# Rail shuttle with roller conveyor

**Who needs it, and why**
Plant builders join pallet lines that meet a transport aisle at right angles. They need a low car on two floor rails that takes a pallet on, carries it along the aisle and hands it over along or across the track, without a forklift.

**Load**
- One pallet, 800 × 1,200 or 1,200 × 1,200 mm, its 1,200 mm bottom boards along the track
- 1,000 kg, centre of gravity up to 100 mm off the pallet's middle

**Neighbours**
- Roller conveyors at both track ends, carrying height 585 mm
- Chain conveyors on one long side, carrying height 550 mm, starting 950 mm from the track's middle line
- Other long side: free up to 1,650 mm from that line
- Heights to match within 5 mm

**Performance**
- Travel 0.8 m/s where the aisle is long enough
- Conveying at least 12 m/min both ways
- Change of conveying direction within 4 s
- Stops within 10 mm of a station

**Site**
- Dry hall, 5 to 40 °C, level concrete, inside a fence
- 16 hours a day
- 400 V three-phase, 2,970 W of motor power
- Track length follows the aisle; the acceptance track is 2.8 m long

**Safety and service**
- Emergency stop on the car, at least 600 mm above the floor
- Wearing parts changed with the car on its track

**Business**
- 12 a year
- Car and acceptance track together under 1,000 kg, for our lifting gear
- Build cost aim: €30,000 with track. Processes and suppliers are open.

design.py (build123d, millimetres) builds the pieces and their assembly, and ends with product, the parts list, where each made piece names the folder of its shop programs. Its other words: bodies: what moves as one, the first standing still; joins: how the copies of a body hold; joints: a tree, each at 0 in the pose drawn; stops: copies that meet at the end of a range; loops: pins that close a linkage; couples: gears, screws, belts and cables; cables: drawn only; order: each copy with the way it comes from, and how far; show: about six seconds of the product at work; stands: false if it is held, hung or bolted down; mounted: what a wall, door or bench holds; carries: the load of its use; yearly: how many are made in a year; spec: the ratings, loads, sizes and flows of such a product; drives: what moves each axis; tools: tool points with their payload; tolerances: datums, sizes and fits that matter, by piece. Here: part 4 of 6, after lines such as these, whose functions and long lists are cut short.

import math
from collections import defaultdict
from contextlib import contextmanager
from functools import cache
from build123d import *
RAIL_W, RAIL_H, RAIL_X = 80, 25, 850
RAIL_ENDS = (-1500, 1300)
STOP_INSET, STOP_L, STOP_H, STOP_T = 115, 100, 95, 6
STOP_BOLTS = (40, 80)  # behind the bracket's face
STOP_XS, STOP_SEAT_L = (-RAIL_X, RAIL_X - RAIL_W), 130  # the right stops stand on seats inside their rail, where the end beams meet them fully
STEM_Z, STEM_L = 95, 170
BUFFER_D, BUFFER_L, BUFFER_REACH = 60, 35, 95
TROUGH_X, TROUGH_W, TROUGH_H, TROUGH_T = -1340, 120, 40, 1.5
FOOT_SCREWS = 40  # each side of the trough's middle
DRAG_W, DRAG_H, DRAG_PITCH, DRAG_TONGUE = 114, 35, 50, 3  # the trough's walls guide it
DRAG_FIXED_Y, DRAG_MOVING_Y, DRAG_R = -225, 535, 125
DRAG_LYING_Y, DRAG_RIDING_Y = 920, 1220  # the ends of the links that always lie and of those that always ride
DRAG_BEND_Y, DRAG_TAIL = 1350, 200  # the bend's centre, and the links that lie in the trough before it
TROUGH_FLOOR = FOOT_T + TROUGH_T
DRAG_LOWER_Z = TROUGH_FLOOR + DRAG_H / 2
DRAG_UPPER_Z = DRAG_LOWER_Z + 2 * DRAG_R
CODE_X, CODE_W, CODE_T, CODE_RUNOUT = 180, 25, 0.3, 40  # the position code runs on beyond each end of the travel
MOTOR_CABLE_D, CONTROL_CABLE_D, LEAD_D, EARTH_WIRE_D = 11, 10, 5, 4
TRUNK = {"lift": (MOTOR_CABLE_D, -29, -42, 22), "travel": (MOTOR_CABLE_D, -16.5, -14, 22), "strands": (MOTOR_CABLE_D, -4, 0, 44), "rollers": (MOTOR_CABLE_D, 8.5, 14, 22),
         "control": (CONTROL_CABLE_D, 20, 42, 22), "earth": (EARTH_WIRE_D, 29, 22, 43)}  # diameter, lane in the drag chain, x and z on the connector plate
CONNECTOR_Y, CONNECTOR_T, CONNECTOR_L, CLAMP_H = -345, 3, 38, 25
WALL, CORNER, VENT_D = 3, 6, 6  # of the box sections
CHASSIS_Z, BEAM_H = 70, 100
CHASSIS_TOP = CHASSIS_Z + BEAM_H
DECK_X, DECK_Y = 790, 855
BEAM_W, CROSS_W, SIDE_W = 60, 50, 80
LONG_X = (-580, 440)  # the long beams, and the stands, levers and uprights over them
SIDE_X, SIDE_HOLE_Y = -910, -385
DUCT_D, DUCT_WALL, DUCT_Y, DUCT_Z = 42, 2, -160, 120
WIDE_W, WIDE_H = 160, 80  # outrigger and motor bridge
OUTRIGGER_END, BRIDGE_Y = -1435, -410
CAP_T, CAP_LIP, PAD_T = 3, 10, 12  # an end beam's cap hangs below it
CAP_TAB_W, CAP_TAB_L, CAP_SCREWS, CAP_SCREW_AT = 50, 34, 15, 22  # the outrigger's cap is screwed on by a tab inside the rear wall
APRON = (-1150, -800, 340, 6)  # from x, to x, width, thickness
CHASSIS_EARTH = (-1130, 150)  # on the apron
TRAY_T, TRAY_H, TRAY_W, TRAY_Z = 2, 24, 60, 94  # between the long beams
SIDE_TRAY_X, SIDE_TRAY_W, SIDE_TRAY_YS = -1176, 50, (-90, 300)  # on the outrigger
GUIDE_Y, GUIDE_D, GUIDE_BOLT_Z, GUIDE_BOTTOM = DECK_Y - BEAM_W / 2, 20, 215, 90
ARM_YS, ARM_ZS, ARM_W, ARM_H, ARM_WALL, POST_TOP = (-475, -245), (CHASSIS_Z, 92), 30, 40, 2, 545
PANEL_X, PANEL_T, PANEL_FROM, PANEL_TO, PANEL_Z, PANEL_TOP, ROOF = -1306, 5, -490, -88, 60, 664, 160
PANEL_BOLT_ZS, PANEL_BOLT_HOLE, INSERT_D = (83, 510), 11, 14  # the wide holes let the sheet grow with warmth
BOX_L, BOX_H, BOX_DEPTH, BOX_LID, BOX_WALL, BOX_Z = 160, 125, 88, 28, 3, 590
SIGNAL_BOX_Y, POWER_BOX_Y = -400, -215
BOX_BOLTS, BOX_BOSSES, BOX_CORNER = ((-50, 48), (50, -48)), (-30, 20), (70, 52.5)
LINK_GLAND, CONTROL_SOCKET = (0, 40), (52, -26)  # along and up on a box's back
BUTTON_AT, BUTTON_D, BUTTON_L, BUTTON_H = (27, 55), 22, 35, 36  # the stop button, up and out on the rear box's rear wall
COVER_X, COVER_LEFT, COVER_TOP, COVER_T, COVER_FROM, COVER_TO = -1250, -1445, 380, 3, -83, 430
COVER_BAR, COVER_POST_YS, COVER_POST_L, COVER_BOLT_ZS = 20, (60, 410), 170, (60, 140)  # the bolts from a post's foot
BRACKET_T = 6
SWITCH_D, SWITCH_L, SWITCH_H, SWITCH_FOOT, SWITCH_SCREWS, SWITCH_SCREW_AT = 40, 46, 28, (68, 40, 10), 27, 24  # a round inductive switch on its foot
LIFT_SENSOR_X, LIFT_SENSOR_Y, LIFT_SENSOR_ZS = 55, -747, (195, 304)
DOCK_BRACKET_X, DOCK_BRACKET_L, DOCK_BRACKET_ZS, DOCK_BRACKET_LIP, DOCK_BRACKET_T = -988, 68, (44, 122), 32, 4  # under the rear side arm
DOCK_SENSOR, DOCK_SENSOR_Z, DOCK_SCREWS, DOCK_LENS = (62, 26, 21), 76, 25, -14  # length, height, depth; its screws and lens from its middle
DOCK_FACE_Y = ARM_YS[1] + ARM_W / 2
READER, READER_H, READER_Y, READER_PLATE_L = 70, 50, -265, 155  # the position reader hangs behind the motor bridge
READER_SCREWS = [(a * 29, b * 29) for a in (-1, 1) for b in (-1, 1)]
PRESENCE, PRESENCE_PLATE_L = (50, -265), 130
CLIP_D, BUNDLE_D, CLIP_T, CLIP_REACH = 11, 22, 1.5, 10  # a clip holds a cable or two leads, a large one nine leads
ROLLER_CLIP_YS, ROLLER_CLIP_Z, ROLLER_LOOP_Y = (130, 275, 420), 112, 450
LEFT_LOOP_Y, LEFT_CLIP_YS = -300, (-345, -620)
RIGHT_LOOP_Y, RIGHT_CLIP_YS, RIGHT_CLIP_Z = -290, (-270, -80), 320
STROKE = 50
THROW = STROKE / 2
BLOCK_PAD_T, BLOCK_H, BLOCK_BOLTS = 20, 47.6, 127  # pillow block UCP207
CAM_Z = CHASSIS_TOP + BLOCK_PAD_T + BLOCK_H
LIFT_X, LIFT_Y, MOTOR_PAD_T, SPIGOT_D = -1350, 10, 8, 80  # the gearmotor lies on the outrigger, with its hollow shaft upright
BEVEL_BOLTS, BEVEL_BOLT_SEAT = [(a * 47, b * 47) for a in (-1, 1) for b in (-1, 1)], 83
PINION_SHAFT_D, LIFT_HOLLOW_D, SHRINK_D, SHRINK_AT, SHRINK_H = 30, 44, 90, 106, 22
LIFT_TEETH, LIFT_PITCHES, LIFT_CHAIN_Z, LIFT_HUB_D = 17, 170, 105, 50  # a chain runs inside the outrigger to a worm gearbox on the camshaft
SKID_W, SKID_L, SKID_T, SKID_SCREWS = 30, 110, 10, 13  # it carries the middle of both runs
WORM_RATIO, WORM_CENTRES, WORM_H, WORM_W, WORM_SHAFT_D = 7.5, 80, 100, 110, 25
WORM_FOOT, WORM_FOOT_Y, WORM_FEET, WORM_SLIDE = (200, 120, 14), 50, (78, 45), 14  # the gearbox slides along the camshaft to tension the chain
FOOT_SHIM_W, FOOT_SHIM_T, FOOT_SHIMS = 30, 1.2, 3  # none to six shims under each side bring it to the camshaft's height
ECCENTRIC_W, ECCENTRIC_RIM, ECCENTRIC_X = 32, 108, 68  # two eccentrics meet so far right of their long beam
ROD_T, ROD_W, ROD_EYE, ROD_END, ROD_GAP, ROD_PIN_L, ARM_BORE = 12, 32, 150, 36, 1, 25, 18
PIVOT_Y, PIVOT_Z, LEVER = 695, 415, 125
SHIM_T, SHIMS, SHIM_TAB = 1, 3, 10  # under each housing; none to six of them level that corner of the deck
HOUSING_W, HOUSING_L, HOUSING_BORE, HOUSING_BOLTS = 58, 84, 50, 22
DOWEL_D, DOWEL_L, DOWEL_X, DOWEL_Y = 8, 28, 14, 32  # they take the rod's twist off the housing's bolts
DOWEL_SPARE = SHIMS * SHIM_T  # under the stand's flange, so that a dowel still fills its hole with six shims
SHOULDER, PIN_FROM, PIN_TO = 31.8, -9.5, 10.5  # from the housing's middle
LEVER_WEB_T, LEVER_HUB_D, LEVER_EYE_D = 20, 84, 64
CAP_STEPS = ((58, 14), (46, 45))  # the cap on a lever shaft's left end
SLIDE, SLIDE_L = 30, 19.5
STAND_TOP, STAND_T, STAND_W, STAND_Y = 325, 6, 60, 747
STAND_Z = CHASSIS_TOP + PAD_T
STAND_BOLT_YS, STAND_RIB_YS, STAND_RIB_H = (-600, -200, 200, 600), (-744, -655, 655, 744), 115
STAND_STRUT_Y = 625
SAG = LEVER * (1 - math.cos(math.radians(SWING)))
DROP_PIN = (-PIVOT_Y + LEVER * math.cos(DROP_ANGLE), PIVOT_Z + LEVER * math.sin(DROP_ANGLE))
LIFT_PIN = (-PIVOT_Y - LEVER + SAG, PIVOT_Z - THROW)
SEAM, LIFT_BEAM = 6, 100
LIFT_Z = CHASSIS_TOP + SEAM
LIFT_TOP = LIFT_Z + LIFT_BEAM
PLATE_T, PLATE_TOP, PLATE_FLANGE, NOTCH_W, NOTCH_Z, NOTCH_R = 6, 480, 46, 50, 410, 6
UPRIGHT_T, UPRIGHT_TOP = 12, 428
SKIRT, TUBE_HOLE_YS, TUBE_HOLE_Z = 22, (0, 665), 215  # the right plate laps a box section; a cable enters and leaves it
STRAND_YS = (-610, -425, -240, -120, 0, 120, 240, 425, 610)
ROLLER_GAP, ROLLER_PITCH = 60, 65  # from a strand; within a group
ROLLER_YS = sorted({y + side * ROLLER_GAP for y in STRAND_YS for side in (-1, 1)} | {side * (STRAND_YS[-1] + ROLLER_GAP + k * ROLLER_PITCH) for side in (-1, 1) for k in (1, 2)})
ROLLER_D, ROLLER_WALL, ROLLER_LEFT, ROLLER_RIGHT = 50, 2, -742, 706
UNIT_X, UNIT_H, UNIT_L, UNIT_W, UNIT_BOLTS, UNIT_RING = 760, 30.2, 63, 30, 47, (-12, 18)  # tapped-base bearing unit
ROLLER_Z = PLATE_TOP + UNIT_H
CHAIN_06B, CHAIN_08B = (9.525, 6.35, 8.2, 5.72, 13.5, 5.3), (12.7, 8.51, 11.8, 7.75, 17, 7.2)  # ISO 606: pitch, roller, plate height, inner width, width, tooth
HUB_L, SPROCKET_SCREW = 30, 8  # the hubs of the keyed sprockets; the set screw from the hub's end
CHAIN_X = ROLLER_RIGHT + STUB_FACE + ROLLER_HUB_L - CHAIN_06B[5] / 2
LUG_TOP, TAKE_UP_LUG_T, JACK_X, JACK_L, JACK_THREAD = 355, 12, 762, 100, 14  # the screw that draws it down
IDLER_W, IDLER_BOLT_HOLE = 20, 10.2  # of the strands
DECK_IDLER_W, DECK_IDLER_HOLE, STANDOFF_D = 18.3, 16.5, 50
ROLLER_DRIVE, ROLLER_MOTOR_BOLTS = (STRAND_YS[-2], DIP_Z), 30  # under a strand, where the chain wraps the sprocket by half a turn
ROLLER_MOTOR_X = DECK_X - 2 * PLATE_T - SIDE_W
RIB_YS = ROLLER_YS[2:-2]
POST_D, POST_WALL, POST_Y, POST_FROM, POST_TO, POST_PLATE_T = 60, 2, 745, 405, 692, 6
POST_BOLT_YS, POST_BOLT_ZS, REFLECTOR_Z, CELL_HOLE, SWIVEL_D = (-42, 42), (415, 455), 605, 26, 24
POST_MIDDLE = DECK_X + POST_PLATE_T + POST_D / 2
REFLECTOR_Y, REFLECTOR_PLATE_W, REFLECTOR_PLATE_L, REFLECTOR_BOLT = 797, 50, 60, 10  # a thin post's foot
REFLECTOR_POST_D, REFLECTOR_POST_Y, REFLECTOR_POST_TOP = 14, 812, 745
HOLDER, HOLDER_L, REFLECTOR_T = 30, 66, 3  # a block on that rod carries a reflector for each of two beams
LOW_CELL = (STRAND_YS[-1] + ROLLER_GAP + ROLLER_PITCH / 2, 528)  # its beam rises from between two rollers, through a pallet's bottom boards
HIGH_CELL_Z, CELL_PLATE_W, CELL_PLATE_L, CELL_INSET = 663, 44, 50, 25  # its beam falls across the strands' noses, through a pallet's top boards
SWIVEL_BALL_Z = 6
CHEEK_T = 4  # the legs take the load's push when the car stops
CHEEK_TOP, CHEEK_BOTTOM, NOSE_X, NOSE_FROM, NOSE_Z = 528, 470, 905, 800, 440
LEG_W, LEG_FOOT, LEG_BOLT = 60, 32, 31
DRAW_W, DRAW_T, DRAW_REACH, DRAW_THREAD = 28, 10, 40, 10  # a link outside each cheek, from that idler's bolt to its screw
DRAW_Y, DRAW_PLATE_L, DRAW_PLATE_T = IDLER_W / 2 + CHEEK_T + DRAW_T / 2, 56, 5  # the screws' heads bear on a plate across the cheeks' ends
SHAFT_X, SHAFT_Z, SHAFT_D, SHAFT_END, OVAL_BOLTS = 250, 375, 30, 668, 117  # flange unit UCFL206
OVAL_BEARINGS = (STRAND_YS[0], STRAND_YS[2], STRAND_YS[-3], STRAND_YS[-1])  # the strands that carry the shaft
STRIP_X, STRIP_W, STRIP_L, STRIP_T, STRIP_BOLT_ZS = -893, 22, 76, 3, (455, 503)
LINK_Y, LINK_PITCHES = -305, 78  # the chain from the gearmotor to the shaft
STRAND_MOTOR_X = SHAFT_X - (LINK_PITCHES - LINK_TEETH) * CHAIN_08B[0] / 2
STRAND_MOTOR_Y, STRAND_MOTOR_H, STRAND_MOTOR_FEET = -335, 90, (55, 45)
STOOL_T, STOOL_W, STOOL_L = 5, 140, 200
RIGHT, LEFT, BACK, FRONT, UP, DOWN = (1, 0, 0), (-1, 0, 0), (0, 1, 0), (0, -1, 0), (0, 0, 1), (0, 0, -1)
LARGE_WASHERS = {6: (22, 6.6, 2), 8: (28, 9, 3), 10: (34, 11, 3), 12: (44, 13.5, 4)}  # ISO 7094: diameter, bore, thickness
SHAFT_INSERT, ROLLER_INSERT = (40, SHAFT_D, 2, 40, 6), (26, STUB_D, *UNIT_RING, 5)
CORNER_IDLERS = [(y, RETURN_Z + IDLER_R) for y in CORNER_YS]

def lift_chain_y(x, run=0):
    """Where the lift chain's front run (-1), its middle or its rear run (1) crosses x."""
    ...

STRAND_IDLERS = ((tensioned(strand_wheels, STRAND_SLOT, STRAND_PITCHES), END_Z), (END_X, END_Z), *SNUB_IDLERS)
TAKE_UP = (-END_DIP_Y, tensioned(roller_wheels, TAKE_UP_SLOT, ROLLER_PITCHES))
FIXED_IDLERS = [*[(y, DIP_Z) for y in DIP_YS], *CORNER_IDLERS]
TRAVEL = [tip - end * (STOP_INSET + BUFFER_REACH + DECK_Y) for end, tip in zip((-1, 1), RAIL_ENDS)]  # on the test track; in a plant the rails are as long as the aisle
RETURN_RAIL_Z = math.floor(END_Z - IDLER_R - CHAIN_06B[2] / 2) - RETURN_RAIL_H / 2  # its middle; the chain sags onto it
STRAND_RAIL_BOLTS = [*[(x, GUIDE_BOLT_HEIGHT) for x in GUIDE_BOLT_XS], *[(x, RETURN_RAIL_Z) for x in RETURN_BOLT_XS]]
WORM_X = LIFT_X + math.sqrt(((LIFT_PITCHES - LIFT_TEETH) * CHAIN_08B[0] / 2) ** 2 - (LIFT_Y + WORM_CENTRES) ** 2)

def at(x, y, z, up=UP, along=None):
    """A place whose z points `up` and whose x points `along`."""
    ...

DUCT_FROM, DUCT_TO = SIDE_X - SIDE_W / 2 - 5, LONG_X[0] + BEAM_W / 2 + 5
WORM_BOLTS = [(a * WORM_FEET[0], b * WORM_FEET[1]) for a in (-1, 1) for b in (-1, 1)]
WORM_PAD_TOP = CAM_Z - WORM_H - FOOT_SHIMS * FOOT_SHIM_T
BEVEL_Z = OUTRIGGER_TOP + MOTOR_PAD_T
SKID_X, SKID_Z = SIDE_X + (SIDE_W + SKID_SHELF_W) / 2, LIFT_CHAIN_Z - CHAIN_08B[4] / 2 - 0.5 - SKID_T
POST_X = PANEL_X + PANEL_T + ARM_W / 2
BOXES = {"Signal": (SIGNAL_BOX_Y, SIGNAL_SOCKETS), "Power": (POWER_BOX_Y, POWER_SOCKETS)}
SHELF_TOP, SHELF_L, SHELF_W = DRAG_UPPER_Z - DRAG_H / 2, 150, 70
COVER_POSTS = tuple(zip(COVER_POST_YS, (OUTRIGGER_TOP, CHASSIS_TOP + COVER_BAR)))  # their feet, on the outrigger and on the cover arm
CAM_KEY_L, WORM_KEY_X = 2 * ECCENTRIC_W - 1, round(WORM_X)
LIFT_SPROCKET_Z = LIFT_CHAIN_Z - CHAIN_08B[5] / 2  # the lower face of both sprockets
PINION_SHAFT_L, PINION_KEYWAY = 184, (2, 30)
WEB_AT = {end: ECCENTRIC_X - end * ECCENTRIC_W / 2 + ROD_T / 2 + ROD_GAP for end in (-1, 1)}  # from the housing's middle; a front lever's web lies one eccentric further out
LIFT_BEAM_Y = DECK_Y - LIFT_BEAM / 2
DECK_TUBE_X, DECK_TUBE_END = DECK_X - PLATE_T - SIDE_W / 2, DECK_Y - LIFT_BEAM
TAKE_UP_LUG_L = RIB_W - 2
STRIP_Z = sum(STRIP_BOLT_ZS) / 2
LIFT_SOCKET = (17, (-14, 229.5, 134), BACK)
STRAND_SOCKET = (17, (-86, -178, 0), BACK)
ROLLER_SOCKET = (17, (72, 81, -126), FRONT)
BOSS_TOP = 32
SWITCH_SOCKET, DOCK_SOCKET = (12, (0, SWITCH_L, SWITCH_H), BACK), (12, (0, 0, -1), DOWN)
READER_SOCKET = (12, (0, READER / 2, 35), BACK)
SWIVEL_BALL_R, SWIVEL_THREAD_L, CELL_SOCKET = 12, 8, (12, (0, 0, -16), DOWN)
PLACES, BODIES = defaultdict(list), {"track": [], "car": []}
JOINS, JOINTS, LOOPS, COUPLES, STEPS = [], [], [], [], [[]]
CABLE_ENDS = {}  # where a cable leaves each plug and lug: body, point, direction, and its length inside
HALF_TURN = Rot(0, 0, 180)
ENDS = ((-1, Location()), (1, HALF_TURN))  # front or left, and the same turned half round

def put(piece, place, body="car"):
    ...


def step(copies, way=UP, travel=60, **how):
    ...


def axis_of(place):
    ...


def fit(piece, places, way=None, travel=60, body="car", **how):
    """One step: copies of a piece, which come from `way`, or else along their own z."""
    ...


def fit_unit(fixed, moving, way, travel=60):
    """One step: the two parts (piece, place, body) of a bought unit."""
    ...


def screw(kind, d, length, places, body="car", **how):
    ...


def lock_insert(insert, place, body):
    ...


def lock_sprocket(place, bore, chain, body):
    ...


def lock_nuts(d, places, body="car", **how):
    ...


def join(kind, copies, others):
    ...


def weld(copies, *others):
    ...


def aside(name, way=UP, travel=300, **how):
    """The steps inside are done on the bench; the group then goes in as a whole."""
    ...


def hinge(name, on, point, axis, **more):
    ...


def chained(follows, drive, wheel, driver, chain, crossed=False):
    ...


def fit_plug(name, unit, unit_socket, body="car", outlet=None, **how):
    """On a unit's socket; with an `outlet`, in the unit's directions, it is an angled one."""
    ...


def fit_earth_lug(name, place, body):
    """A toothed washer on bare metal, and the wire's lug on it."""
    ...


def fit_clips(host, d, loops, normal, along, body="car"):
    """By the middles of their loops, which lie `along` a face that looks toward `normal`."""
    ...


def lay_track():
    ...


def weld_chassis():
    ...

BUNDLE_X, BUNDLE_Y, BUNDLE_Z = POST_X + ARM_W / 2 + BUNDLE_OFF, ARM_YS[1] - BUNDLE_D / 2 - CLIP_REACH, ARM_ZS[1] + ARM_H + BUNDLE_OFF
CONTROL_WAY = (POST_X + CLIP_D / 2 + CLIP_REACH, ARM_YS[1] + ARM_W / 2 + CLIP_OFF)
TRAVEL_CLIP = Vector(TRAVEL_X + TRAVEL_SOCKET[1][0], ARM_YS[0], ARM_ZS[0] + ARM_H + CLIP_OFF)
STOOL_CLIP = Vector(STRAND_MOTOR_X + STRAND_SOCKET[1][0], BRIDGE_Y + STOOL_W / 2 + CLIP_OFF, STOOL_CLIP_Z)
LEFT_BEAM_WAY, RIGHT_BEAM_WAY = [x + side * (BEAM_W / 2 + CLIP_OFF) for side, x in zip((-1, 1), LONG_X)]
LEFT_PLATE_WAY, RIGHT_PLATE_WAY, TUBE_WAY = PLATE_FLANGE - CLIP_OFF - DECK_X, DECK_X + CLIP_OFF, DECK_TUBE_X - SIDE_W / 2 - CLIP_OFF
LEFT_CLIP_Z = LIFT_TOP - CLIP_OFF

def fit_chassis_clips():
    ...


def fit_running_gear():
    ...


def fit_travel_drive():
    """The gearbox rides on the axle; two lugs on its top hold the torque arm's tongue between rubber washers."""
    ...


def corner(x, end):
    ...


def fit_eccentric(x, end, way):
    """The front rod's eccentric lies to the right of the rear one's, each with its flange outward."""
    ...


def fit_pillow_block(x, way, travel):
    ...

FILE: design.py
def fit_lift_sprocket(piece, x, y, bore, bolt, body):
    """It goes onto an upright shaft from below, and a bolt (thread, length) with a large washer keeps it there."""
    place, end = at(x, y, LIFT_CHAIN_Z), at(x, y, LIFT_SPROCKET_Z, DOWN)
    sprocket = fit(piece, [place], DOWN, body=body)[0]
    lock_sprocket(place, bore, CHAIN_08B, body)
    fit_end_washer(end, *bolt, body)
    return sprocket


def fit_end_washer(place, d, length, body):
    fit(f"Large washer M{d}", [place], travel=20, body=body)
    screw("Bolt", d, length, [place * Pos(0, 0, LARGE_WASHERS[d][2])], body)


def fit_camshaft():
    def on_shaft(x):
        return at(x, 0, CAM_Z, RIGHT, UP)

    hinge("lift", "car", (0, 0, CAM_Z), RIGHT, range=[0, 180])
    worm = hinge("lift worm", "car", (WORM_X, -WORM_CENTRES, CAM_Z), UP)
    for k in range(FOOT_SHIMS):
        fit("Foot shim", [at(WORM_X + side * WORM_FEET[0], WORM_FOOT_Y, WORM_PAD_TOP + k * FOOT_SHIM_T, UP, (0, -side, 0)) for side in (-1, 1)])
    with aside("camshaft", UP, 500):
        fit("Camshaft", [on_shaft(0)], UP, body="lift")
        fit("Key 10x8x70", [on_shaft(WORM_KEY_X)], UP, body="lift")
        _, *gears = step([put("Worm gearbox", at(WORM_X, 0, CAM_Z)), put("Worm shaft", at(WORM_X, -WORM_CENTRES, LIFT_SPROCKET_Z), worm), put("Worm wheel", on_shaft(WORM_X), "lift")], LEFT, 350)
        sprocket = fit_lift_sprocket("Worm sprocket", WORM_X, -WORM_CENTRES, WORM_SHAFT_D, (10, 20), worm)
        fit_pillow_block(LONG_X[1], RIGHT, 200)
        fit("Key 10x8x63", [on_shaft(x + ECCENTRIC_X) for x in LONG_X], UP, body="lift")
        for end in (-1, 1):
            fit_eccentric(LONG_X[0], end, LEFT)
        for end in (1, -1):
            fit_eccentric(LONG_X[1], end, RIGHT)
        fit_pillow_block(LONG_X[0], LEFT, 100)
    COUPLES.append({"follows": worm, "drive": "lift", "ratio": WORM_RATIO, "between": gears, "unit": True})
    feet = [at(x, side * BLOCK_BOLTS / 2, CAM_Z - BLOCK_H + 18) for x in LONG_X for side in (-1, 1)]
    fit("Washer M14", feet)
    screw("Bolt", 14, 35, [foot * Pos(0, 0, 2.5) for foot in feet])
    feet = [at(WORM_X + x, WORM_FOOT_Y + y, CAM_Z - WORM_H + WORM_FOOT[2]) for x, y in WORM_BOLTS]
    fit("Washer M10", feet)
    screw("Bolt", 10, 35, [foot * Pos(0, 0, 2) for foot in feet], path=[[0, 0, 40], [0, 40, 0], [0, 0, 250]])
    return sprocket


def fit_lift_drive(worm_sprocket):
    case, on_shaft = at(LIFT_X, LIFT_Y, BEVEL_Z), at(LIFT_X, LIFT_Y, LIFT_SPROCKET_Z)
    pinion = hinge("lift pinion", "car", case.position, UP)
    with aside("lift drive", UP, 300):
        _, hollow, disc = step([put("Lift gearmotor", case), put("Lift hollow shaft", case, pinion), put("Shrink disc", case * Pos(0, 0, SHRINK_AT), pinion)])
        join("clamp", [hollow], [disc, *fit("Pinion shaft", [on_shaft], DOWN, 200, pinion)])  # the disc squeezes the hollow shaft onto the shaft
        fit("Key 8x7x28", [on_shaft * Pos(0, 0, sum(PINION_KEYWAY) / 2)], RIGHT, 120, pinion)
        sprocket = fit_lift_sprocket("Lift sprocket", LIFT_X, LIFT_Y, PINION_SHAFT_D, (12, 25), pinion)
    screw("Cap screw", 8, 90, [case * Pos(*p, BEVEL_BOLT_SEAT) for p in BEVEL_BOLTS])
    chained(pinion, "lift worm", sprocket, worm_sprocket, fit("Lift chain", [at(0, 0, LIFT_CHAIN_Z)], in_place="threaded")[0])
    cap = at(OUTRIGGER_END, 0, CHASSIS_Z + WIDE_H / 2, RIGHT, BACK)
    fit("Outrigger cap", [cap], LEFT)
    screw("Cap screw", 5, 12, [cap * at(WIDE_W / 2, side * CAP_SCREWS, CAP_SCREW_AT, RIGHT) for side in (-1, 1)])
    fit_plug("lift", case, LIFT_SOCKET)


def fit_chain_skid():
    skid = at(SKID_X, lift_chain_y(SKID_X), SKID_Z)
    fit("Chain skid", [skid], RIGHT, 80)
    seats = [skid * Pos(0, side * SKID_SCREWS, SKID_T) for side in (-1, 1)]
    under_apron = [[0, 0, 25], [80, 0, 0], [0, 0, 200]]
    fit("Large washer M6", seats, path=under_apron)
    screw("Bolt", 6, 20, [seat * Pos(0, 0, LARGE_WASHERS[6][2]) for seat in seats], path=under_apron)


def fit_stands():
    for x in LONG_X:
        with aside(f"stand {x}", UP, 400):
            stand = fit("Stand", [at(x, 0, STAND_Z)])
            weld(fit("Stand rib", [at(x - STAND_W / 2 + STAND_T, y - STAND_T / 2, STAND_TOP - STAND_T, BACK) for y in STAND_RIB_YS], RIGHT, 80), stand)
            struts = [at(x - STAND_W / 2 + STAND_T, end * STAND_STRUT_Y - STAND_T / 2, STAND_TOP - STAND_T, BACK) for end in (-1, 1)]
            weld(fit("Stand strut", struts, RIGHT, 80), stand)
            for end in (-1, 1):
                for k in range(SHIMS):
                    fit("Housing shim", [at(x, end * PIVOT_Y, STAND_TOP + k * SHIM_T)])
                housing = fit("Lever housing", [at(x, end * PIVOT_Y, PIVOT_Z, RIGHT)], UP)
                for side in (-1, 1):
                    join("press", fit("Lever bush", [at(x + side * HOUSING_W / 2, end * PIVOT_Y, PIVOT_Z, (side, 0, 0))]), housing)
                screw("Bolt", 10, 25, [at(x, end * PIVOT_Y + side * HOUSING_BOLTS, STAND_TOP - STAND_T, DOWN) for side in (-1, 1)])
                join("press", fit("Dowel", [at(x + DOWEL_X, end * PIVOT_Y + side * DOWEL_Y, STAND_TOP - STAND_T - DOWEL_SPARE) for side in (-1, 1)], DOWN, DOWEL_L), housing)
        screw("Bolt", 10, 16, [at(x, y, STAND_Z + STAND_T) for y in STAND_BOLT_YS])


def fit_grommet(x, width, side, y, z, body="car"):
    """In one wall of a box section that lies along y."""
    fit("Grommet 42", [at(x + side * (width / 2 - WALL), y, z, (side, 0, 0))], travel=20, body=body)


def fit_roller_frame():
    JOINTS.append({"name": "deck", "type": "slide", "on": "car", "moves": "deck", "at": [0, -GUIDE_Y, LIFT_Z], "axis": list(UP), "range": [0, STROKE]})
    with aside("roller frame", UP, 500):
        beams = fit("Lift beam", [turn * at(0, -LIFT_BEAM_Y, LIFT_Z + LIFT_BEAM / 2) for _, turn in ENDS], body="deck")
        tube = weld(fit("Deck tube", [at(DECK_TUBE_X, 0, LIFT_Z + LIFT_BEAM / 2, UP, BACK)], travel=120, body="deck"), beams)
        weld(fit("Left side plate", [at(-DECK_X, 0, 0)], body="deck"), beams)
        right, inside = weld(fit("Right side plate", [HALF_TURN * at(-DECK_X, 0, 0)], body="deck"), beams, tube), DECK_X - PLATE_T
        weld(fit("Plate rib", [at(inside, y - PLATE_T / 2, LIFT_TOP, BACK, LEFT) for y in RIB_YS], LEFT, 100, "deck"), right, tube)
        weld(fit("Idler stand-off", [at(inside, *p, LEFT) for p in FIXED_IDLERS], travel=100, body="deck"), right)
        weld(fit("Take-up lug", [at(inside - TAKE_UP_LUG_L / 2, TAKE_UP[0], LUG_TOP - TAKE_UP_LUG_T)], LEFT, body="deck"), right)
        weld(fit("Roller motor bracket", [at(ROLLER_MOTOR_X, *ROLLER_DRIVE, RIGHT)], LEFT, body="deck"), tube)
        fit_clips("Left side plate-1", CLIP_D, [(LEFT_PLATE_WAY, y, LEFT_CLIP_Z) for y in LEFT_CLIP_YS], DOWN, BACK, "deck")
        fit_clips("Deck tube-1", CLIP_D, [(TUBE_WAY, y, TUBE_HOLE_Z) for y in RIGHT_CLIP_YS], LEFT, BACK, "deck")
        fit_clips("Right side plate-1", CLIP_D, [(RIGHT_PLATE_WAY, TUBE_HOLE_YS[1], RIGHT_CLIP_Z)], RIGHT, UP, "deck")
        for y, side in zip(TUBE_HOLE_YS, (-1, 1)):
            fit_grommet(DECK_TUBE_X, SIDE_W, side, y, TUBE_HOLE_Z, "deck")
        for k, (end, turn) in enumerate(ENDS):
            for side in (-1, 1):
                cap = at(side * (DECK_X - CAP_T), end * LIFT_BEAM_Y, LIFT_Z + LIFT_BEAM / 2, (side, 0, 0))
                weld(fit("Lift beam cap", [cap], body="deck"), beams[k:k + 1])
            weld(fit("Upright", [Pos(x, 0, 0) * turn * at(-UPRIGHT_T / 2, -DECK_Y, LIFT_TOP, RIGHT) for x in LONG_X], UP, body="deck"), beams[k:k + 1])
            weld(fit("Guide rod boss", [turn * at(0, -DECK_Y, GUIDE_BOLT_Z, BACK)], (0, end, 0), body="deck"), beams[k:k + 1])
        fit("Guide rod", [at(0, end * GUIDE_Y, GUIDE_BOTTOM) for end, _ in ENDS], UP, 200, "deck")
        for _, turn in ENDS:
            screw("Bolt", 8, 40, [turn * at(0, -DECK_Y, GUIDE_BOLT_Z, FRONT)], "deck")


def fit_lever(x, end):
    name = corner(x, end)
    pivot = Vector(x, end * PIVOT_Y, PIVOT_Z)
    lever = hinge(f"{name} lever", "car", pivot, RIGHT)
    arm = (0, end * (LEVER - SAG), -THROW)
    place, size = at(*pivot, RIGHT, arm), "Long lever" if end < 0 else "Lever"
    web_x = x + WEB_AT[end]
    on_web = at(web_x + LEVER_WEB_T / 2, pivot.Y, pivot.Z, (-end, 0, 0), arm) * Pos(0, 0, -LEVER_WEB_T / 2)
    drop_pin, lift_pin = (-end * DROP_PIN[0], DROP_PIN[1]), (-end * LIFT_PIN[0], LIFT_PIN[1])
    with aside(lever, path=[[75, 0, 0], [0, 0, 300]]):
        web = fit("Lever web", [on_web], LEFT, body=lever)
        weld(fit(f"{size} shaft", [place], LEFT, 100, lever) + fit(f"{size} boss", [place * Pos(LEVER, 0, 0)], LEFT, 100, lever), web)  # fillets all round, on the web's right face
        join("press", fit("Rod end bush", [at(web_x, *drop_pin, RIGHT)], body=lever), web)
    cap = at(x - SHOULDER, pivot.Y, pivot.Z, LEFT)
    fit("Lever cap", [cap], travel=30, body=lever)
    screw("Bolt", 12, 65, [cap * Pos(0, 0, CAP_STEPS[-1][1])], lever)
    under_head = at(web_x - ROD_GAP + ROD_PIN_L, *drop_pin, RIGHT)
    fit("Washer M16", [under_head * Pos(0, 0, -3)], travel=20, body=f"{name} rod")
    fit("Rod pin", [under_head], travel=50, body=f"{name} rod")
    slide = f"{name} slide"
    JOINTS.append({"name": slide, "type": "slide", "on": "deck", "moves": slide, "at": [x, *lift_pin], "axis": [0, end, 0], "range": [0, SAG]})
    fit("Slide block", [at(x + (PIN_FROM + PIN_TO + SLIDE_L) / 2, *lift_pin, LEFT)], travel=30, body=slide)
    fit_end_washer(at(x + PIN_FROM, *lift_pin, LEFT), 8, 16, lever)
    LOOPS.append({"between": [f"{name} rod", lever], "at": [web_x + LEVER_WEB_T / 2, *drop_pin], "axis": list(RIGHT)})
    LOOPS.append({"between": [slide, lever], "at": [x, *lift_pin], "axis": list(RIGHT)})


def fit_idler(piece, width, place, name, on, way):
    body = hinge(name, on, place.position, axis_of(place))
    return fit_unit((f"{piece} ring", place * Pos(0, 0, -width / 2), on), (piece, place, body), way, 40)[1]


def fit_strand_take_up(y):
    """The two screws set the chain's slack and square the idler; its bolt then clamps links, cheeks and idler together."""
    (x, z), outside = STRAND_IDLERS[0], DRAW_Y + DRAW_T / 2
    for side in (-1, 1):
        fit("Take-up link", [at(x, y + side * (outside - DRAW_T), z, (0, side, 0))])
    screw("Bolt", 10, 65, [at(x, y - outside, z, FRONT)])
    lock_nuts(10, [at(x, y + outside, z, BACK)])
    fit("Take-up plate", [at(NOSE_X, y, z, RIGHT)])
    screw("Cap screw", 6, 35, [at(NOSE_X + DRAW_PLATE_T, y + side * DRAW_Y, z, RIGHT) for side in (-1, 1)])

def fit_strand(k, y):
    """Built on its front cheek; the sprocket lies loose in it until the shaft goes in."""
    front, rear = y - IDLER_W / 2 - CHEEK_T, y + IDLER_W / 2 + CHEEK_T
    hub = FRONT if y == STRAND_YS[-1] else BACK
    on_shaft = at(SHAFT_X, y, SHAFT_Z, hub, UP)
    oval_bolts = [SHAFT_X + side * OVAL_BOLTS / 2 for side in (-1, 1)] if y in OVAL_BEARINGS else []
    with aside(f"strand {k}", UP, 400):
        fit("Front cheek", [at(0, y - IDLER_W / 2, 0)], FRONT)
        idlers = [fit_idler("Idler", IDLER_W, at(x, y, z, BACK), f"strand {k} idler {n}", "car", BACK) for n, (x, z) in enumerate(STRAND_IDLERS, 1)]
        fit("Chain guide", [at(0, y, CHEEK_TOP)])
        fit("Return rail", [at(0, y, RETURN_RAIL_Z)], BACK)
        sprocket = fit("Strand sprocket", [on_shaft], BACK, body="strand shaft")[0]
        if oval_bolts:
            fit("Cheek spacer", [at(x, y - IDLER_W / 2, SHAFT_Z, BACK) for x in oval_bolts])
        chain = fit("Strand chain", [at(0, y, 0, FRONT)], in_place="threaded")[0]
        fit("Rear cheek", [at(0, y + IDLER_W / 2, 0)], BACK)
        for d, length, points in ((10, 45, STRAND_IDLERS[1:]), (6, 40, STRAND_RAIL_BOLTS)):
            screw("Bolt", d, length, [at(x, front, z, FRONT) for x, z in points])
            lock_nuts(d, [at(x, rear, z, BACK) for x, z in points])
        fit_strand_take_up(y)
        fit("Nose strip", [at(STRIP_X, front, STRIP_Z, FRONT)])
        screw("Bolt", 4, 6, [at(STRIP_X, front - STRIP_T, z, FRONT) for z in STRIP_BOLT_ZS])
        if oval_bolts:
            place = at(SHAFT_X, front, SHAFT_Z, FRONT) if hub == BACK else at(SHAFT_X, rear, SHAFT_Z, BACK, LEFT)
            fit_unit(("Shaft bearing", place, "car"), ("Shaft bearing ring", place, "strand shaft"), axis_of(place))
            fit("Washer M12", [place * Pos(side * OVAL_BOLTS / 2, 0, 14) for side in (-1, 1)])
            screw("Bolt", 12, 65, [place * Pos(side * OVAL_BOLTS / 2, 0, 16.5) for side in (-1, 1)])
            lock_nuts(12, [place * at(side * OVAL_BOLTS / 2, 0, front - rear, DOWN) for side in (-1, 1)])
    screw("Bolt", 6, 12, [at(x, y + side * LEG_BOLT, STAND_TOP + CHEEK_T) for x in LONG_X for side in (-1, 1)])
    for n, idler in enumerate(idlers, 1):
        chained(f"strand {k} idler {n}", "strand shaft", idler, sprocket, chain, crossed=n > 2)
    return on_shaft


def key_sprocket(place, chain):
    """The key is laid into the long keyway and slid into the hub; a set screw locks both."""
    out = Vector(axis_of(place)) * (HUB_L + 2)
    fit("Key 8x7x28", [place * Pos(0, 0, (HUB_L - chain[5]) / 2)], body="strand shaft", path=[list(out), [0, 0, 300]])
    lock_sprocket(place, SHAFT_D, chain, "strand shaft")


def fit_strands():
    hinge("strands", "car", (STRAND_MOTOR_X, LINK_Y, SHAFT_Z), BACK)
    hinge("strand shaft", "car", (SHAFT_X, 0, SHAFT_Z), BACK)
    motor = (STRAND_MOTOR_X, STRAND_MOTOR_Y, SHAFT_Z)
    fit_unit(("Strand gearmotor", at(*motor), "car"), ("Strand output shaft", at(*motor, BACK, UP), "strands"), UP, 300)
    for side in (-1, 1):
        feet = [(STRAND_MOTOR_X + side * STRAND_MOTOR_FEET[0], BRIDGE_Y + b * STRAND_MOTOR_FEET[1]) for b in (-1, 1)]
        screw("Bolt", 8, 30, [at(*p, SHAFT_Z - STRAND_MOTOR_H - STOOL_T, DOWN) for p in feet], path=[[0, 0, -35], [side * 120, 0, 0]])
        lock_nuts(8, [at(*p, SHAFT_Z - STRAND_MOTOR_H + 14) for p in feet], path=[[0, 0, 12], [side * 80, 0, 0]])
    fit_plug("strands", at(*motor), STRAND_SOCKET)
    on_motor, on_link = at(STRAND_MOTOR_X, LINK_Y, SHAFT_Z, FRONT, UP), at(SHAFT_X, LINK_Y, SHAFT_Z, FRONT, UP)
    driver = fit("Strand motor sprocket", [on_motor], BACK, body="strands")[0]
    lock_sprocket(on_motor, 25, CHAIN_08B, "strands")
    sprockets = [fit_strand(k, y) for k, y in enumerate(STRAND_YS, 1)]
    link = fit("Link sprocket", [on_link], UP, 300, "strand shaft")[0]
    fit("Strand shaft", [at(SHAFT_X, 0, SHAFT_Z, BACK, UP)], FRONT, 1600, "strand shaft")
    for place in PLACES["Shaft bearing"]:
        lock_insert(SHAFT_INSERT, place, "strand shaft")
    for place in sprockets:
        key_sprocket(place, CHAIN_06B)
    key_sprocket(on_link, CHAIN_08B)
    chained("strand shaft", "strands", link, driver, fit("Link chain", [at(0, LINK_Y, 0, FRONT)], in_place="threaded")[0])


def fit_roller(k, y):
    roller = hinge(f"roller {k}", "deck", (0, y, ROLLER_Z), RIGHT)
    right_end = at(ROLLER_RIGHT, y, ROLLER_Z, RIGHT, UP)
    with aside(roller, UP, 200):
        tube = fit("Roller tube", [at(0, y, ROLLER_Z, RIGHT)], UP, body=roller)
        stubs = weld(fit("Idle stub", [at(ROLLER_LEFT, y, ROLLER_Z, LEFT)], body=roller) + fit("Drive stub", [right_end], body=roller), tube)
        sprocket = weld(fit("Roller sprocket", [at(CHAIN_X, y, ROLLER_Z, LEFT, UP)], RIGHT, 80, roller), stubs[1:])[0]  # a fillet all round the hub
        for place in (at(-UNIT_X, y, ROLLER_Z, LEFT, FRONT), at(UNIT_X, y, ROLLER_Z, RIGHT)):
            fit_unit(("Roller bearing", place, "deck"), ("Roller bearing ring", place, roller), axis_of(place))
            lock_insert(ROLLER_INSERT, place, roller)
    for side in (-1, 1):  # the right ones are let down beside the sprocket
        left, right = [at(x, y + side * UNIT_BOLTS / 2, PLATE_TOP - PLATE_T, DOWN) for x in (-UNIT_X, UNIT_X)]
        screw("Cap screw", 8, 16, [left], "deck")
        screw("Cap screw", 8, 16, [right], "deck", path=[[0, 0, -20], [-25, side * (ROLLER_PITCH - UNIT_BOLTS) / 2, 0], [0, 0, 150]])
    return roller, sprocket


def fit_deck_idler(k, y, z):
    screw("Bolt", 16, 90, [at(DECK_X, y, z, RIGHT)], "deck")
    idler = fit_idler("Deck idler", DECK_IDLER_W, at(CHAIN_X, y, z, RIGHT), f"deck idler {k}", "deck", LEFT)
    lock_nuts(16, [at(CHAIN_X - DECK_IDLER_W / 2, y, z, LEFT)], "deck")
    return f"deck idler {k}", idler, (y, z) in CORNER_IDLERS


def fit_roller_drive():
    """The sprocket is held behind the bracket while the gearmotor's shaft goes into it."""
    wheels = [fit_deck_idler(k, *p) for k, p in enumerate(FIXED_IDLERS, 1)]
    hinge("rollers", "deck", (CHAIN_X, *ROLLER_DRIVE), RIGHT)
    flange, on_motor, case = at(ROLLER_MOTOR_X, *ROLLER_DRIVE, RIGHT, UP), at(CHAIN_X, *ROLLER_DRIVE, RIGHT, UP), at(ROLLER_MOTOR_X, *ROLLER_DRIVE) * HALF_TURN
    driver = fit("Roller motor sprocket", [on_motor], body="rollers", path=[[-20, 0, 0], [0, 0, 300]])[0]
    step([put("Roller gearmotor", case, "deck"), put("Roller output shaft", flange, "rollers")], path=[[-66, 0, 0], [0, 0, 400]])
    screw("Bolt", 8, 16, [flange * Pos(a * ROLLER_MOTOR_BOLTS, b * ROLLER_MOTOR_BOLTS, PLATE_T) for a in (-1, 1) for b in (-1, 1)], "deck", path=[[17, 0, 0], [0, 0, 200]])
    lock_sprocket(on_motor, 20, CHAIN_06B, "rollers")
    fit_plug("rollers", case, ROLLER_SOCKET, "deck")
    return driver, wheels


def fit_take_up():
    y, z = TAKE_UP
    with aside("take-up", LEFT, 100):
        fit("Take-up stand-off", [at(DECK_X - PLATE_T, y, z, LEFT, DOWN)], body="deck")
        fit("Take-up screw", [at(JACK_X, y, z - STANDOFF_D / 2 + JACK_THREAD)], DOWN, body="deck")
    idler = fit_deck_idler(len(FIXED_IDLERS) + 1, y, z)
    lock_nuts(8, [at(JACK_X, y, LUG_TOP - TAKE_UP_LUG_T, DOWN)], "deck")
    return idler


def fit_rollers(driver, wheels):
    rollers = [(*fit_roller(k, y), True) for k, y in enumerate(ROLLER_YS, 1)]
    take_up = fit_take_up()
    chain = fit("Roller chain", [at(CHAIN_X, 0, 0, RIGHT)], body="deck", in_place="threaded")[0]
    for body, wheel, crossed in [*wheels, take_up, *rollers]:
        chained(body, "rollers", wheel, driver, chain, crossed)


def fit_photocell(name, mount, reflector, **how):
    """It is aimed at its reflector, with its lead downward."""
    ball = (mount * Pos(0, 0, SWIVEL_BALL_Z)).position
    aim = (reflector.position - ball).normalized()
    cell = at(*ball, aim, aim.cross(aim.cross(Vector(UP))))
    fit_unit(("Swivel mount", mount, "deck"), ("Photocell", cell, "deck"), axis_of(mount))
    fit_plug(name, cell, CELL_SOCKET, "deck", RIGHT, **how)


def fit_posts():
    for (end, turn), (low_cell, high_cell) in zip(ENDS, (("front cell", "left cell"), ("rear cell", "right cell"))):
        face, tube = turn * at(-DECK_X, -POST_Y, POST_FROM, LEFT, FRONT), turn * at(-POST_MIDDLE, -POST_Y, POST_FROM, UP, BACK)
        on_tube = turn * at(-POST_MIDDLE, POST_D / 2 - POST_Y, HIGH_CELL_Z, BACK)
        holder = turn * at(-DECK_X - POST_PLATE_T - REFLECTOR_POST_D / 2, REFLECTOR_POST_Y, REFLECTOR_Z)
        across, along = holder * at(HOLDER / 2, 0, 0, RIGHT), holder * at(0, -HOLDER / 2, 0, FRONT)
        with aside(f"post {end}", (end, 0, 0), 60):
            back = fit("Post plate", [face], body="deck")
            post = weld(fit("Post", [tube], (end, 0, 0), body="deck"), back)
            weld(fit("Cell plate", [on_tube], body="deck"), post)
            fit_photocell(low_cell, turn * at(-DECK_X, -LOW_CELL[0], LOW_CELL[1], RIGHT), HALF_TURN * across)
            fit_photocell(high_cell, on_tube * Pos(0, 0, POST_PLATE_T), along, path=[[0, end * 10, 0], [0, 0, 80]])
            join("press", fit("Round plug", [tube * Pos(0, 0, POST_TO - POST_FROM)], body="deck"), post)
        screw("Bolt", 6, 12, [face * Pos(y, z - POST_FROM, POST_PLATE_T) for y in POST_BOLT_YS for z in POST_BOLT_ZS], "deck")
        with aside(f"reflector {end}", (end, 0, 0), 60):
            back = fit("Reflector plate", [turn * at(-DECK_X, REFLECTOR_Y, POST_FROM + REFLECTOR_PLATE_L / 2, LEFT, FRONT)], body="deck")
            weld(fit("Reflector post", [holder * Pos(0, 0, POST_FROM - REFLECTOR_Z)], (end, 0, 0), body="deck"), back)
            carrier = fit("Reflector holder", [holder], travel=200, body="deck")
            screw("Set screw", 6, 8, [holder * at(-REFLECTOR_POST_D / 2 - 8, 0, 0, LEFT)], "deck")
            for place in (across, along):
                join("glue", fit("Reflector", [place], body="deck"), carrier)
        screw("Bolt", 6, 12, [turn * at(-DECK_X - POST_PLATE_T, REFLECTOR_Y - REFLECTOR_BOLT, z, LEFT) for z in POST_BOLT_ZS], "deck")


def fit_deck_switches():
    """The lower one lies on the bracket's side, the upper one stands on its shelf."""
    low = at(LIFT_SENSOR_X + BRACKET_T, LIFT_SENSOR_Y, LIFT_SENSOR_ZS[0], RIGHT, DOWN)
    high = at(LIFT_SENSOR_X + BRACKET_T / 2, LIFT_SENSOR_Y, LIFT_SENSOR_ZS[1] - SWITCH_H)
    for name, place in (("deck low", low), ("deck high", high)):
        fit("Inductive switch", [place])
        screw("Cap screw", 5, 16, [place * Pos(side * SWITCH_SCREWS, SWITCH_SCREW_AT, SWITCH_FOOT[2]) for side in (-1, 1)], path=[[70 * c for c in axis_of(place)], [0, 0, 200]])
        fit_plug(name, place, SWITCH_SOCKET)


def fit_docking_sensor():
    place = at(DOCK_BRACKET_X, DOCK_FACE_Y, DOCK_SENSOR_Z, FRONT)
    fit("Docking sensor", [place])
    screw("Cap screw", 4, 25, [place * Pos(side * DOCK_SCREWS, 0, DOCK_SENSOR[2]) for side in (-1, 1)], path=[[0, -50, 0], [0, 0, 200]])
    fit_plug("dock", place, DOCK_SOCKET)


def fit_bridge_sensors():
    reader = at(CODE_X, READER_Y, CHASSIS_Z + WIDE_H - READER_H)
    fit("Position reader", [reader], RIGHT, 90)
    screw("Cap screw", 5, 12, [reader * Pos(*p, READER_H + BRACKET_T) for p in READER_SCREWS])
    fit_plug("reader", reader, READER_SOCKET)
    mount = at(*PRESENCE, CHASSIS_Z + WIDE_H + POST_PLATE_T)
    cell = mount * Pos(0, 0, SWIVEL_BALL_Z)
    fit_unit(("Presence cell mount", mount, "car"), ("Presence cell", cell, "car"), UP)
    fit_plug("presence", cell, CELL_SOCKET, outlet=BACK)


def box_sockets(name):
    """Each with its thread and its place along and up the box's back."""
    return {**{lead: (12, *p) for lead, p in BOXES[name][1].items()}, **({"control": (17, *CONTROL_SOCKET)} if name == "Power" else {})}


def behind_box(name, u, v):
    return at(PANEL_X + PANEL_T, BOXES[name][0] + u, BOX_Z + v, RIGHT)


def fit_box(name):
    back = at(PANEL_X, BOXES[name][0], BOX_Z, LEFT, FRONT)
    fit(f"{name} box", [back])
    fit("Bonded seal", [back * Pos(-u, v, BOX_WALL) for u, v in BOX_BOLTS], travel=100)
    screw("Cap screw", 6, 20, [back * Pos(-u, v, BOX_WALL + 1) for u, v in BOX_BOLTS])
    lock_nuts(6, [behind_box(name, *p) for p in BOX_BOLTS])
    for d, u, v in [(20, *LINK_GLAND), *box_sockets(name).values()]:
        fit("Gland M20" if d == 20 else f"Panel socket M{d}", [behind_box(name, u, v)], travel=20)
        fit("Gland nut M20" if d == 20 else f"Socket nut M{d}", [back * Pos(-u, v, BOX_WALL)], travel=100)
    if name == "Power":
        button = back * at(-BOX_L / 2, *BUTTON_AT, LEFT)
        fit("Stop button", [button])
        fit("Stop button nut", [button * at(0, 0, -BOX_WALL, DOWN)], path=[[0, -BUTTON_L, 0], [-100, 0, 0]])
    fit("Power terminals" if name == "Power" else "Input module", [back * Pos(0, 0, BOSS_TOP)], travel=80)
    screw("Cap screw", 4, 16, [back * Pos(-u, 0, BOSS_TOP + 6) for u in BOX_BOSSES])
    fit("Box lid", [back * Pos(0, 0, BOX_DEPTH)])
    screw("Cap screw", 4, 30, [back * Pos(a * BOX_CORNER[0], b * BOX_CORNER[1], BOX_DEPTH + BOX_LID - 8) for a in (-1, 1) for b in (-1, 1)])


def fit_electrics():
    fit_docking_sensor()
    for k, y in enumerate(ARM_YS, 1):
        join("press", fit("Square plug", [at(POST_X, y, POST_TOP)]), [f"Side post-{k}"])
    with aside("side panel", LEFT, 200):
        fit("Side panel", [at(PANEL_X, 0, 0)], LEFT)
        for name in BOXES:
            fit_box(name)
    seats = [at(PANEL_X, y, z, LEFT) for y in ARM_YS for z in PANEL_BOLT_ZS]
    fit("Washer M8", seats, travel=20)
    screw("Bolt", 8, 20, [seat * Pos(0, 0, 1.6) for seat in seats])
    for name in BOXES:
        for lead, (d, u, v) in box_sockets(name).items():
            fit_plug(f"box {lead}", behind_box(name, u, v), (d, (0, 0, 0), UP))
    screw("Bolt", 6, 8, [fit_earth_lug("earth", at(*CHASSIS_EARTH, CHASSIS_TOP + APRON[3], UP, BACK), "car")])  # the coat is masked under the washer


def fit_covers():
    with aside("motor cover", UP, 400):
        cover = fit("Motor cover", [at(COVER_X, 0, 0)])
        gussets = [at(COVER_X - COVER_T, y, COVER_TOP - COVER_T, FRONT, LEFT) for y in (COVER_FROM + COVER_T, COVER_TO)]
        weld(fit("Cover gusset", gussets, DOWN, 200), cover)
        weld(fit("Cover pad", [at(COVER_X - COVER_T, y, foot + sum(COVER_BOLT_ZS) / 2, LEFT) for y, foot in COVER_POSTS]), cover)
    screw("Bolt", 8, 30, [at(COVER_X + COVER_BAR, y, foot + z, RIGHT) for y, foot in COVER_POSTS for z in COVER_BOLT_ZS])
    for x, way in ((DUCT_FROM, LEFT), (DUCT_TO, RIGHT)):
        join("press", fit("Duct bush", [at(x, DUCT_Y, DUCT_Z, way)], travel=20), ["Cable duct-1"])
    for side in (-1, 1):
        fit_grommet(SIDE_X, SIDE_W, side, SIDE_HOLE_Y, DUCT_Z)
        fit_grommet(LONG_X[1], BEAM_W, side, DUCT_Y, DUCT_Z)


def clamp_cables(y, z, body):
    """The clamp's screws also hold the drag chain's end bracket."""
    fit("Cable clamp", [at(TROUGH_X, y, z + DRAG_TONGUE)], body=body)
    screw("Cap screw", 6, 35, [at(TROUGH_X + side * FOOT_SCREWS, y, z + DRAG_TONGUE + CLAMP_H) for side in (-1, 1)], body)


def lay_drag_chain():
    bend = "drag chain bend"
    JOINTS.append({"name": bend, "type": "slide", "on": "track", "moves": bend, "at": [TROUGH_X, DRAG_BEND_Y, TROUGH_FLOOR], "axis": list(BACK), "range": [y / 2 for y in TRAVEL], "lifts_off": True})
    COUPLES.append({"follows": bend, "drive": "travel", "ratio": 0.5, "cable": True})
    fit("Drag chain lower run", [at(TROUGH_X, 0, 0)], travel=100, body="track")
    clamp_cables(DRAG_FIXED_Y, TROUGH_FLOOR, "track")
    fit("Drag chain bend", [at(TROUGH_X, DRAG_BEND_Y, DRAG_LOWER_Z + DRAG_R)], travel=300, body=bend)


def fit_stops():
    for (end, turn), tip in zip(ENDS, RAIL_ENDS):
        for x in STOP_XS:
            place = Pos(x, tip, 0) * turn * at(0, STOP_INSET, RAIL_H)
            inward, high = (0, -end, 0), STEM_Z - RAIL_H
            with aside(f"{corner(x, end)} stop", UP, 150):
                bracket = fit("Stop bracket", [place], body="track")
                gussets = [place * at(k * (RAIL_W / 2 - 5) + STOP_T / 2, -STOP_T, STOP_T, LEFT, FRONT) for k in (-1, 1)]
                weld(fit("Stop gusset", gussets, UP, 130, "track"), bracket)
            screw("Bolt", 12, 25, [place * Pos(0, -y, STOP_T) for y in STOP_BOLTS], "track")
            buffer = place * at(0, BUFFER_REACH - BUFFER_L, high, BACK)
            with aside(f"{corner(x, end)} buffer", inward, 180):
                fit("Buffer stem", [buffer * Pos(0, 0, 16)], body="track")
                fit("Nut M16", [place * at(0, 0, high, BACK)], travel=100, body="track")
                fit("Buffer", [buffer], body="track")
            fit("Nut M16", [place * at(0, -STOP_T, high, FRONT)], travel=120, body="track")


JOINTS.append({"name": "travel", "type": "slide", "on": "track", "moves": "car", "at": [0, 0, RAIL_H], "axis": list(BACK), "range": TRAVEL, "lifts_off": True})
lay_track()
lay_drag_chain()
with aside("chassis", UP, 300):
    weld_chassis()
    fit_running_gear()
fit_chassis_clips()
fit_bridge_sensors()
fit_travel_drive()
fit_chain_skid()
fit_lift_drive(fit_camshaft())
fit_stands()
fit_roller_frame()
roller_drive = fit_roller_drive()
fit_deck_switches()
for stand_x in LONG_X:
    fit_lever(stand_x, -1)
    fit_lever(stand_x, 1)
fit_strands()
fit_rollers(*roller_drive)
fit_posts()
fit_covers()
fit("Drag chain upper run", [at(TROUGH_X, 0, 0)], travel=300)
clamp_cables(DRAG_MOVING_Y, SHELF_TOP, "car")
fit_electrics()
fit_stops()


# ================================================================ cables
def on(body, *points):
    return [(body, Vector(p)) for p in points]


def route(d, corners):
    """Points and directions along straight runs that are joined by bends of 3.3 diameters."""
    ways = [(b - a).normalized() for (_, a), (_, b) in zip(corners, corners[1:])]
    points = [(*corners[0], ways[0])]
    for (body, p), a, b in zip(corners[1:], ways, ways[1:]):
        cut = 3.3 * d * math.tan(math.radians(a.get_angle(b)) / 2)
        points += [(body, p - a * cut, a), (body, p + b * cut, b)]
    return [[body, [round(c, 2) for c in p], [round(c, 4) for c in way]] for body, p, way in (*points, (*corners[-1], ways[-1]))]


def cable(d, finish, *runs):
    """Between two runs the cable hangs in a half loop, which takes up the joint's travel."""
    return {"d": d, "finish": finish, "through": [point for run in runs for point in route(d, run)]}


def leaving(name, reach):
    """A cable's end, and a point `reach` straight out from its plug or lug."""
    body, point, way, inside = CABLE_ENDS[name]
    return on(body, point - way * inside, point + way * reach)


def arriving(name, reach):
    return leaving(name, reach)[::-1]


# The ways of the cables
BEHIND_COVER_Y, SIDE_TRAY_DROP, SIDE_TRAY_LANES = 457, (385, 275), ("travel", "strands", "rollers", "control")
DUCT_CABLES, DUCT_LEADS = ("strands", "rollers"), ("reader", "presence", "deck low", "deck high", "rear cell", "right cell")
BUNDLE_CORE = ("reader", "presence", "deck low")
BUNDLE_RIM = ("dock", "rear cell", "right cell", "deck high", "front cell", "left cell")
TERMINALS_X, PAIR = PANEL_X - BOSS_TOP - 12, 1.9  # two leads in one clip lie so far off its middle, each way


def trunk(name, *runs):
    """From its track connector through the drag chain and both its clamps, and on."""
    d, lane, *_ = TRUNK[name]
    x, start = TROUGH_X + lane, leaving(f"track {name}", 14)
    if name == "earth":  # its lug lies across the trough
        start += on("track", start[-1][1] + Vector(0, 40, 0))
    lower = start + on("track", (x, DRAG_FIXED_Y - 25, DRAG_LOWER_Z), (x, DRAG_LYING_Y, DRAG_LOWER_Z))
    bend = [["drag chain bend", [x, DRAG_BEND_Y + DRAG_R * math.sin(a), DRAG_LOWER_Z + DRAG_R * (1 - math.cos(a))], [0, math.cos(a), math.sin(a)]] for a in (k * math.pi / 4 for k in range(5))]
    rest = cable(d, "#7fb23a plastic" if name == "earth" else "grey plastic", on("car", (x, DRAG_RIDING_Y, DRAG_UPPER_Z)) + runs[0], *runs[1:])
    return {**rest, "through": route(d, lower) + bend + rest["through"]}


def drag_chain_links(side, body, y, to_y, z):  # no cable: one side of the links that roll on and off the bend
    x = TROUGH_X + side * (DRAG_W - 18) / 2
    return cable(18, "black plastic", on(body, (x, y, z)) + on("drag chain bend", (x, to_y, z)))


def by_side_tray(name, to_y):
    """Behind the motor cover, down into the side tray, and along it over the outrigger."""
    k = SIDE_TRAY_LANES.index(name)
    x, y, z = SIDE_TRAY_X + (k - 1.5) * MOTOR_CABLE_D, BEHIND_COVER_Y + k * (MOTOR_CABLE_D + 0.5), CHASSIS_Z + WIDE_H + TRAY_T + MOTOR_CABLE_D / 2 + 0.5
    return on("car", (TROUGH_X + TRUNK[name][1], y, DRAG_UPPER_Z), (x, y, DRAG_UPPER_Z), (x, SIDE_TRAY_DROP[0], DRAG_UPPER_Z), (x, SIDE_TRAY_DROP[1], z), (x, to_y, z))


def by_duct(name, to_x):
    """A motor cable, through the duct and along the front of the cable tray."""
    k = DUCT_CABLES.index(name)
    y, z, tray_y, tray_z = DUCT_Y + (k - 0.5) * 11.2, DUCT_Z - 9.5, DUCT_Y - 22 + 11.5 * k, TRAY_Z + TRAY_T + MOTOR_CABLE_D / 2 + 0.2
    way = by_side_tray(name, y)
    return way + on("car", (-1115, y, way[-1][1].Z), (-1050, y, z), (DUCT_TO + 15, y, z), (-470, tray_y, tray_z), (to_x, tray_y, tray_z))


def trunk_cables():
    lift_x, earth_x, earth_y = TROUGH_X + TRUNK["lift"][1], TROUGH_X + TRUNK["earth"][1], BEHIND_COVER_Y + 44
    control, (stool_x, stool_y, _) = by_side_tray("control", -125), STOOL_CLIP
    through_beam, travel = (DUCT_Y + 6, ROLLER_CLIP_Z), by_side_tray("travel", -120)
    over_leads = [(travel[-1][1].X, BUNDLE_Y + y, BUNDLE_Z + BUNDLE_D) for y in (40, -40)]
    return [
        trunk("lift", on("car", (lift_x, DRAG_MOVING_Y - 30, DRAG_UPPER_Z)) + arriving("lift", 150)),
        trunk("travel", travel + on("car", *over_leads, TRAVEL_CLIP + Vector(0, 40, 0), TRAVEL_CLIP - Vector(0, 40, 0)) + arriving("travel", 230)),
        trunk("strands", by_duct("strands", -330) + on("car", (stool_x, DUCT_Y - 22, 160), (stool_x, stool_y, 160), (stool_x, stool_y, 235), (stool_x, stool_y + 20, 275)) + arriving("strands", 148)),
        trunk("rollers", by_duct("rollers", 320) + on("car", (385, *through_beam), (510, *through_beam), (510, -70, ROLLER_CLIP_Z), (RIGHT_BEAM_WAY, 0, ROLLER_CLIP_Z), (RIGHT_BEAM_WAY, ROLLER_LOOP_Y, ROLLER_CLIP_Z)),
              arriving("rollers", ROLLER_LOOP_Y - CABLE_ENDS["rollers"][1].Y)),
        trunk("control", control + on("car", control[-1][1] + Vector(0, 0, 57), (*CONTROL_WAY, 310), (*CONTROL_WAY, 410), (PANEL_X + 93, POWER_BOX_Y + CONTROL_SOCKET[0], 490)) + arriving("box control", 36)),
        trunk("earth", on("car", (earth_x, earth_y, DRAG_UPPER_Z), (-1149, earth_y, DRAG_UPPER_Z), (-1149, SIDE_TRAY_DROP[0], DRAG_UPPER_Z)) + arriving("earth", 60)),
    ]


def bundled(name, to_z=None, to_x=None):
    """A lead from its box down the side post to `to_z`, or on along the side arm to `to_x`."""
    r, ring = (2.9, BUNDLE_CORE) if name in BUNDLE_CORE else (8, BUNDLE_RIM)
    u, v = [r * f(math.tau * ring.index(name) / len(ring)) for f in (math.cos, math.sin)]
    out, x, y = leaving(f"box {name}", 24 if CABLE_ENDS[f"box {name}"][1].Z > BOX_Z else 17), BUNDLE_X + u, BUNDLE_Y + v
    down = out + on("car", (out[-1][1].X, out[-1][1].Y, 535), (x, y, 475), (x, y, to_z or BUNDLE_Z + u))
    return down + on("car", (to_x, y, BUNDLE_Z + u)) if to_x else down


def by_tray(name, to_x):
    """A lead, through the duct and along the back of the cable tray."""
    k = DUCT_LEADS.index(name)
    y, z, tray_y, tray_z = DUCT_Y + (k - 2.5) * 5.2, DUCT_Z + 2, DUCT_Y - 1.5 + 5.2 * k, TRAY_Z + TRAY_T + LEAD_D / 2 + 0.2
    return bundled(name, to_x=-1095 - 6 * k) + on("car", (-1035 - 6 * k, y, BUNDLE_Z), (-975, y, z), (-470, y, z), (-400, tray_y, tray_z), (to_x, tray_y, tray_z))


def off_tray(name, x, z):
    """It rises out of the tray at x, to turn to the front."""
    way = by_tray(name, x - 70)
    return way + on("car", (x, way[-1][1].Y, z))


def paired(side, body, *points):
    return on(body, *[Vector(p) + Vector(PAIR, PAIR, PAIR) * side for p in points])


def lead(*runs):
    return cable(LEAD_D, "light grey plastic", *runs)
